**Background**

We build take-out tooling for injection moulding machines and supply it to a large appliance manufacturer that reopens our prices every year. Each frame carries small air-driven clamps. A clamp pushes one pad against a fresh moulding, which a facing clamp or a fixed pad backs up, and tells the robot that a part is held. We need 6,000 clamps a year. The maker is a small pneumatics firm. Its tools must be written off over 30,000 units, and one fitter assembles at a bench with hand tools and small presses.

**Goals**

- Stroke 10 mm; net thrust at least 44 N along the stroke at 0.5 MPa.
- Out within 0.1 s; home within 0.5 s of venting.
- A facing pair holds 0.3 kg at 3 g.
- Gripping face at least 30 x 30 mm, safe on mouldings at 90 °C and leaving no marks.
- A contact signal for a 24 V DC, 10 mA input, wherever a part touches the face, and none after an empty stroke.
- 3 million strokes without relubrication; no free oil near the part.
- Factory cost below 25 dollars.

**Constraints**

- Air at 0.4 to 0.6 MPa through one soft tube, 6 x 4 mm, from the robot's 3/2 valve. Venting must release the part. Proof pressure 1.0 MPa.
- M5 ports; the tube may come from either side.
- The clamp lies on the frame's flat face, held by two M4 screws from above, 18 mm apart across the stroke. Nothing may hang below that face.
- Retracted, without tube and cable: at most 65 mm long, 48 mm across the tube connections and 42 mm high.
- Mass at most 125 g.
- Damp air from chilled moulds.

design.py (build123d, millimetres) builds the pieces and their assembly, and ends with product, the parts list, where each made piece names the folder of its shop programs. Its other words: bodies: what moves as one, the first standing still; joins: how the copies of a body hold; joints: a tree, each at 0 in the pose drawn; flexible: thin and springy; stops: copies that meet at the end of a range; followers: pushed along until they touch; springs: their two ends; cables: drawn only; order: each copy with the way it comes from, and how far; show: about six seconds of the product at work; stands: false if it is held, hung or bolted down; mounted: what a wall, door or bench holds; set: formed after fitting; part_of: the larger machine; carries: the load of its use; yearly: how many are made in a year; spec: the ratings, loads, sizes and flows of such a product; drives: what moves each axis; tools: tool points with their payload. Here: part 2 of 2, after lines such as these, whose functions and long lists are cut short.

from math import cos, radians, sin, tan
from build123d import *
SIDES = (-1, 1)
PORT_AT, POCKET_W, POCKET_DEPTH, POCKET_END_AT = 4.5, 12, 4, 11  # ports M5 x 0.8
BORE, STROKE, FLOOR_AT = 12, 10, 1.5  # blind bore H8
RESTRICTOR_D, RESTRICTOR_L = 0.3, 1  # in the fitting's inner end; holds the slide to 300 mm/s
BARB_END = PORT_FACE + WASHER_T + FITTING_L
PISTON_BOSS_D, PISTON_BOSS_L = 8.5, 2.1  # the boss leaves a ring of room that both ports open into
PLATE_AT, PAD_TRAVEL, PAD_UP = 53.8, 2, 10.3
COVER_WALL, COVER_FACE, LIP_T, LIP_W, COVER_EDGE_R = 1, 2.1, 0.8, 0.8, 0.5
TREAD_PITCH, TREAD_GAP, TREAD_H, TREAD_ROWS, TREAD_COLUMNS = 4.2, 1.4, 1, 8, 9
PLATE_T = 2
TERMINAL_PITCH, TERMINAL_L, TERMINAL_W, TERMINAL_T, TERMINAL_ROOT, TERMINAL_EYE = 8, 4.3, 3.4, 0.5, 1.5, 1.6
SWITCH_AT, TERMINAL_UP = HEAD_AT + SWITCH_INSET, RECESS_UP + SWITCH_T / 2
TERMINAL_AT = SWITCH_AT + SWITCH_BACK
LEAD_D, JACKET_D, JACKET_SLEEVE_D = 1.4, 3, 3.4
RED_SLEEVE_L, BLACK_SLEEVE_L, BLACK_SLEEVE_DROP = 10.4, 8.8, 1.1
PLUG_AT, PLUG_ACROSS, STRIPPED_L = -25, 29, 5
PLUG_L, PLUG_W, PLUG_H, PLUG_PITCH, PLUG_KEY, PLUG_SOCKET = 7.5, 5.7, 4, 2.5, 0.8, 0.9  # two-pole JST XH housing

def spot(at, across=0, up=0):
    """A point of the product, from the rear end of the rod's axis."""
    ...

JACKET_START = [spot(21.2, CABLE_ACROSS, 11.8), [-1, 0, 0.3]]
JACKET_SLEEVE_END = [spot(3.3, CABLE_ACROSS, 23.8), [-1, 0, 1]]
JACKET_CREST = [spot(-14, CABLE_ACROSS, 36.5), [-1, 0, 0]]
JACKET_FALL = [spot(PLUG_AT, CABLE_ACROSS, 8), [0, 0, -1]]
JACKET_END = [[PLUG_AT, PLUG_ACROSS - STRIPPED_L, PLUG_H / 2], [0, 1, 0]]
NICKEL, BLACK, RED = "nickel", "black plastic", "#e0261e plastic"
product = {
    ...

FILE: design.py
    # Bore, seal, wear ring and rod are greased for life.
    # Thrust along the rod: 113 mm2 of piston, less 8.7 N of spring and 3 N for the seal under pressure, is over 44 N at 0.5 MPa and 55 N at 0.6 MPa.
    # A part on the pad's middle, 10.3 off the rod, loads wear ring and collar (16 apart; friction 0.06 and 0.1) and is squeezed with 40 and 51 N.
    # Return: 6.3 N of spring at home, against 1.5 N for the vented lip and 2.3 N for the 77 g slide pointing down at 3 g.
    # Speed: the restrictor passes 0.09 g of air a second at 0.6 MPa. An empty stroke takes 0.03 s and ends under 0.5 m/s, with less
    # than 0.01 J, so it needs no bumper; the head is home 0.3 s after venting.
    "drives": [{"joint": "stroke", "by": ["Body-1", "Piston-1"], "rated": 44, "peak": 55, "speed": 300, "brake": False}],
    "tools": [{"on": "Pad cover-1", "at": spot(PLATE_AT + PLATE_T + COVER_FACE + TREAD_H, 0, PAD_UP), "payload_kg": 0.3}],
    # Air: 0.4 to 0.6 MPa from the robot's 3/2 valve through Hose fitting-1 to the piston's back, and out the same way.
    # Port plug-1 shuts Hose fitting-2 for good, and the two fittings change places if the hose comes from the other side;
    # the spring's side breathes through Vent plug-1.
    # One rail: 24 V DC, 10 mA, from the robot's controller: plug pole 1, black lead, COM (Switch terminal-3), the contact,
    # NO (Switch terminal-2), red lead, plug pole 2, the controller's "part held" input. NC (Switch terminal-1) stays bare.
    # The clamp has no motor, brake, encoder or stop button of its own: the valve belongs to the robot's stop circuit.
    "cables": [
        {"d": LEAD_D, "finish": RED, "through": [
            ["slide", spot(TERMINAL_AT - TERMINAL_L, 0, TERMINAL_UP), [-1, 0, 0]],
            ["slide", spot(TERMINAL_AT - RED_SLEEVE_L, 0, TERMINAL_UP), [-1, 0, 0]],
            ["slide", spot(24.8, 6, 19.6), [-0.25, 0.65, -0.7]],
            ["slide", JACKET_START[0], [-1, 0.3, -0.2]]]},
        {"d": LEAD_D, "finish": BLACK, "through": [
            ["slide", spot(TERMINAL_AT - TERMINAL_L, TERMINAL_PITCH, TERMINAL_UP), [-1, 0, 0]],
            ["slide", spot(TERMINAL_AT - BLACK_SLEEVE_L, TERMINAL_PITCH, TERMINAL_UP - BLACK_SLEEVE_DROP), [-1, 0, -0.9]],
            ["slide", spot(28, 10.5, 16), [-0.55, 0.3, -0.8]],
            ["slide", *JACKET_START]]},
        {"d": JACKET_D, "finish": "black rubber", "through": [
            ["slide", *JACKET_START], ["slide", *JACKET_SLEEVE_END], ["slide", *JACKET_CREST], ["frame", *JACKET_FALL], ["frame", *JACKET_END]]},
        {"d": JACKET_SLEEVE_D, "finish": "black rubber", "through": [["slide", *JACKET_START], ["slide", *JACKET_SLEEVE_END]]},
        # Both leads, from the jacket's far end to their poles
        *[{"d": LEAD_D, "finish": colour, "through": [
            ["frame", [PLUG_AT + side * LEAD_D / 2, PLUG_ACROSS - STRIPPED_L, PLUG_H / 2], [0, 1, 0]],
            ["frame", [PLUG_AT + side * PLUG_PITCH / 2, PLUG_ACROSS, PLUG_H / 2], [0, 1, 0]]]} for side, colour in zip(SIDES, (BLACK, RED))],
    ],
    "order": [
        {"put": ["Body-1"]},
        {"group": "piston", "steps": [
            {"put": ["Piston-1"]},
            {"put": ["Rod-1"], "from": [1, 0, 0], "travel": 15},
            {"put": ["Piston seal-1"], "from": [1, 0, 0], "travel": 34},
            {"put": ["Wear ring-1"], "from": [-1, 0, 0], "travel": 10}]},
        {"put": ["@piston"], "from": [1, 0, 0], "travel": 36},
        {"put": ["Return spring-1"], "from": [1, 0, 0], "travel": 32},
        {"put": ["Collar-1"], "from": [1, 0, 0], "travel": 20},
        {"put": ["Snap ring-1"], "from": [1, 0, 0], "travel": 10},
        {"put": ["Vent plug-1"], "from": [0, 1, 0], "travel": 10},
        {"put": ["Port washer-1"], "from": [0, -1, 0], "travel": 10},
        {"put": ["Hose fitting-1"], "from": [0, -1, 0], "travel": 12},
        {"put": ["Port washer-2"], "from": [0, 1, 0], "travel": 10},
        {"put": ["Hose fitting-2"], "from": [0, 1, 0], "travel": 12},
        {"put": ["Port plug-1"], "from": [0, 1, 0], "travel": 12},
        {"put": ["Guide-1"], "from": [1, 0, 0], "travel": 30},
        {"put": ["Rod screw-1"], "from": [1, 0, 0], "travel": 10},
        {"group": "head", "steps": [
            {"put": ["Head-1"]},
            {"put": ["Pad bush-1", "Pad bush-2"], "from": [1, 0, 0], "travel": 12}]},
        {"put": ["@head"], "from": [1, 0, 0], "travel": 10},
        {"put": ["Guide screw-1", "Guide screw-2"], "from": [1, 0, 0], "travel": 16},
        {"put": ["Pad spring-1", "Pad spring-2"], "from": [1, 0, 0], "travel": 10},
        {"put": ["Pad plate-1"], "from": [1, 0, 0], "travel": 10},
        {"put": ["Pad pin-1", "Pad pin-2"], "from": [-1, 0, 0], "travel": 18},
        {"group": "switch", "steps": [
            {"put": ["Switch-1", "Switch lever-1", "Switch terminal-1", "Switch terminal-2", "Switch terminal-3"]},
            {"put": ["Straight sleeve-1", "Bent sleeve-1"], "from": [-1, 0, 0], "travel": 8}]},
        {"put": ["@switch"], "from": [-1, 0, 0], "travel": 16},
        {"put": ["Switch screw-1", "Switch screw-2"], "from": [0, 0, 1], "travel": 14},
        {"put": ["Trip screw-1"], "from": [1, 0, 0], "travel": 6},
        {"put": ["Pad cover-1"], "from": [1, 0, 0], "travel": 10},
        {"put": ["Cable plug-1"], "from": JACKET_END[1], "travel": 10},
    ],
    "show": [
        {"move": {"stroke": STROKE - PAD_TRAVEL}, "seconds": 1.2},
        {"move": {"stroke": STROKE, "sense": PAD_TRAVEL}, "seconds": 0.8},
        {"move": {"stroke": STROKE}, "seconds": 0.8},
        {"move": {"stroke": STROKE - PAD_TRAVEL, "sense": 0}, "seconds": 0.6},
        {"move": {"stroke": 0}, "seconds": 1},
        {"move": {"stroke": STROKE}, "seconds": 0.8},
        {"move": {"stroke": 0}, "seconds": 0.8},
    ],
    "carries": [{"on": ["Pad cover-1"], "newtons": 55, "way": [-1, 0, 0]}, {"on": ["Pad cover-1"], "newtons": 9}],  # the squeeze; the payload at 3 g
    "stands": False,
    "mounted": ["Body-1"],
    "part_of": "end-of-arm tooling of a take-out robot",
    "spec": {
        "size": [None, None, 38], "grams": 108, "volts": 24,
        "mates": [["Body-1", "holes 18"], ["Body-1", "M5"]],
        "work": [{"drive": "stroke", "by": "fluid", "out": "stroke", "travel": STROKE, "newtons": 44, "rated": 57}],
        "loads": [{"in": "Body-1", "bar": 10}],
        "flows": [{"of": "air", "bar": 6, "in": spot(PORT_AT, 1 - BARB_END), "out": spot(FLOOR_AT + PISTON_BOSS_L / 2, 0, (PISTON_BOSS_D + BORE) / 4), "bore": RESTRICTOR_D}],
    },
}
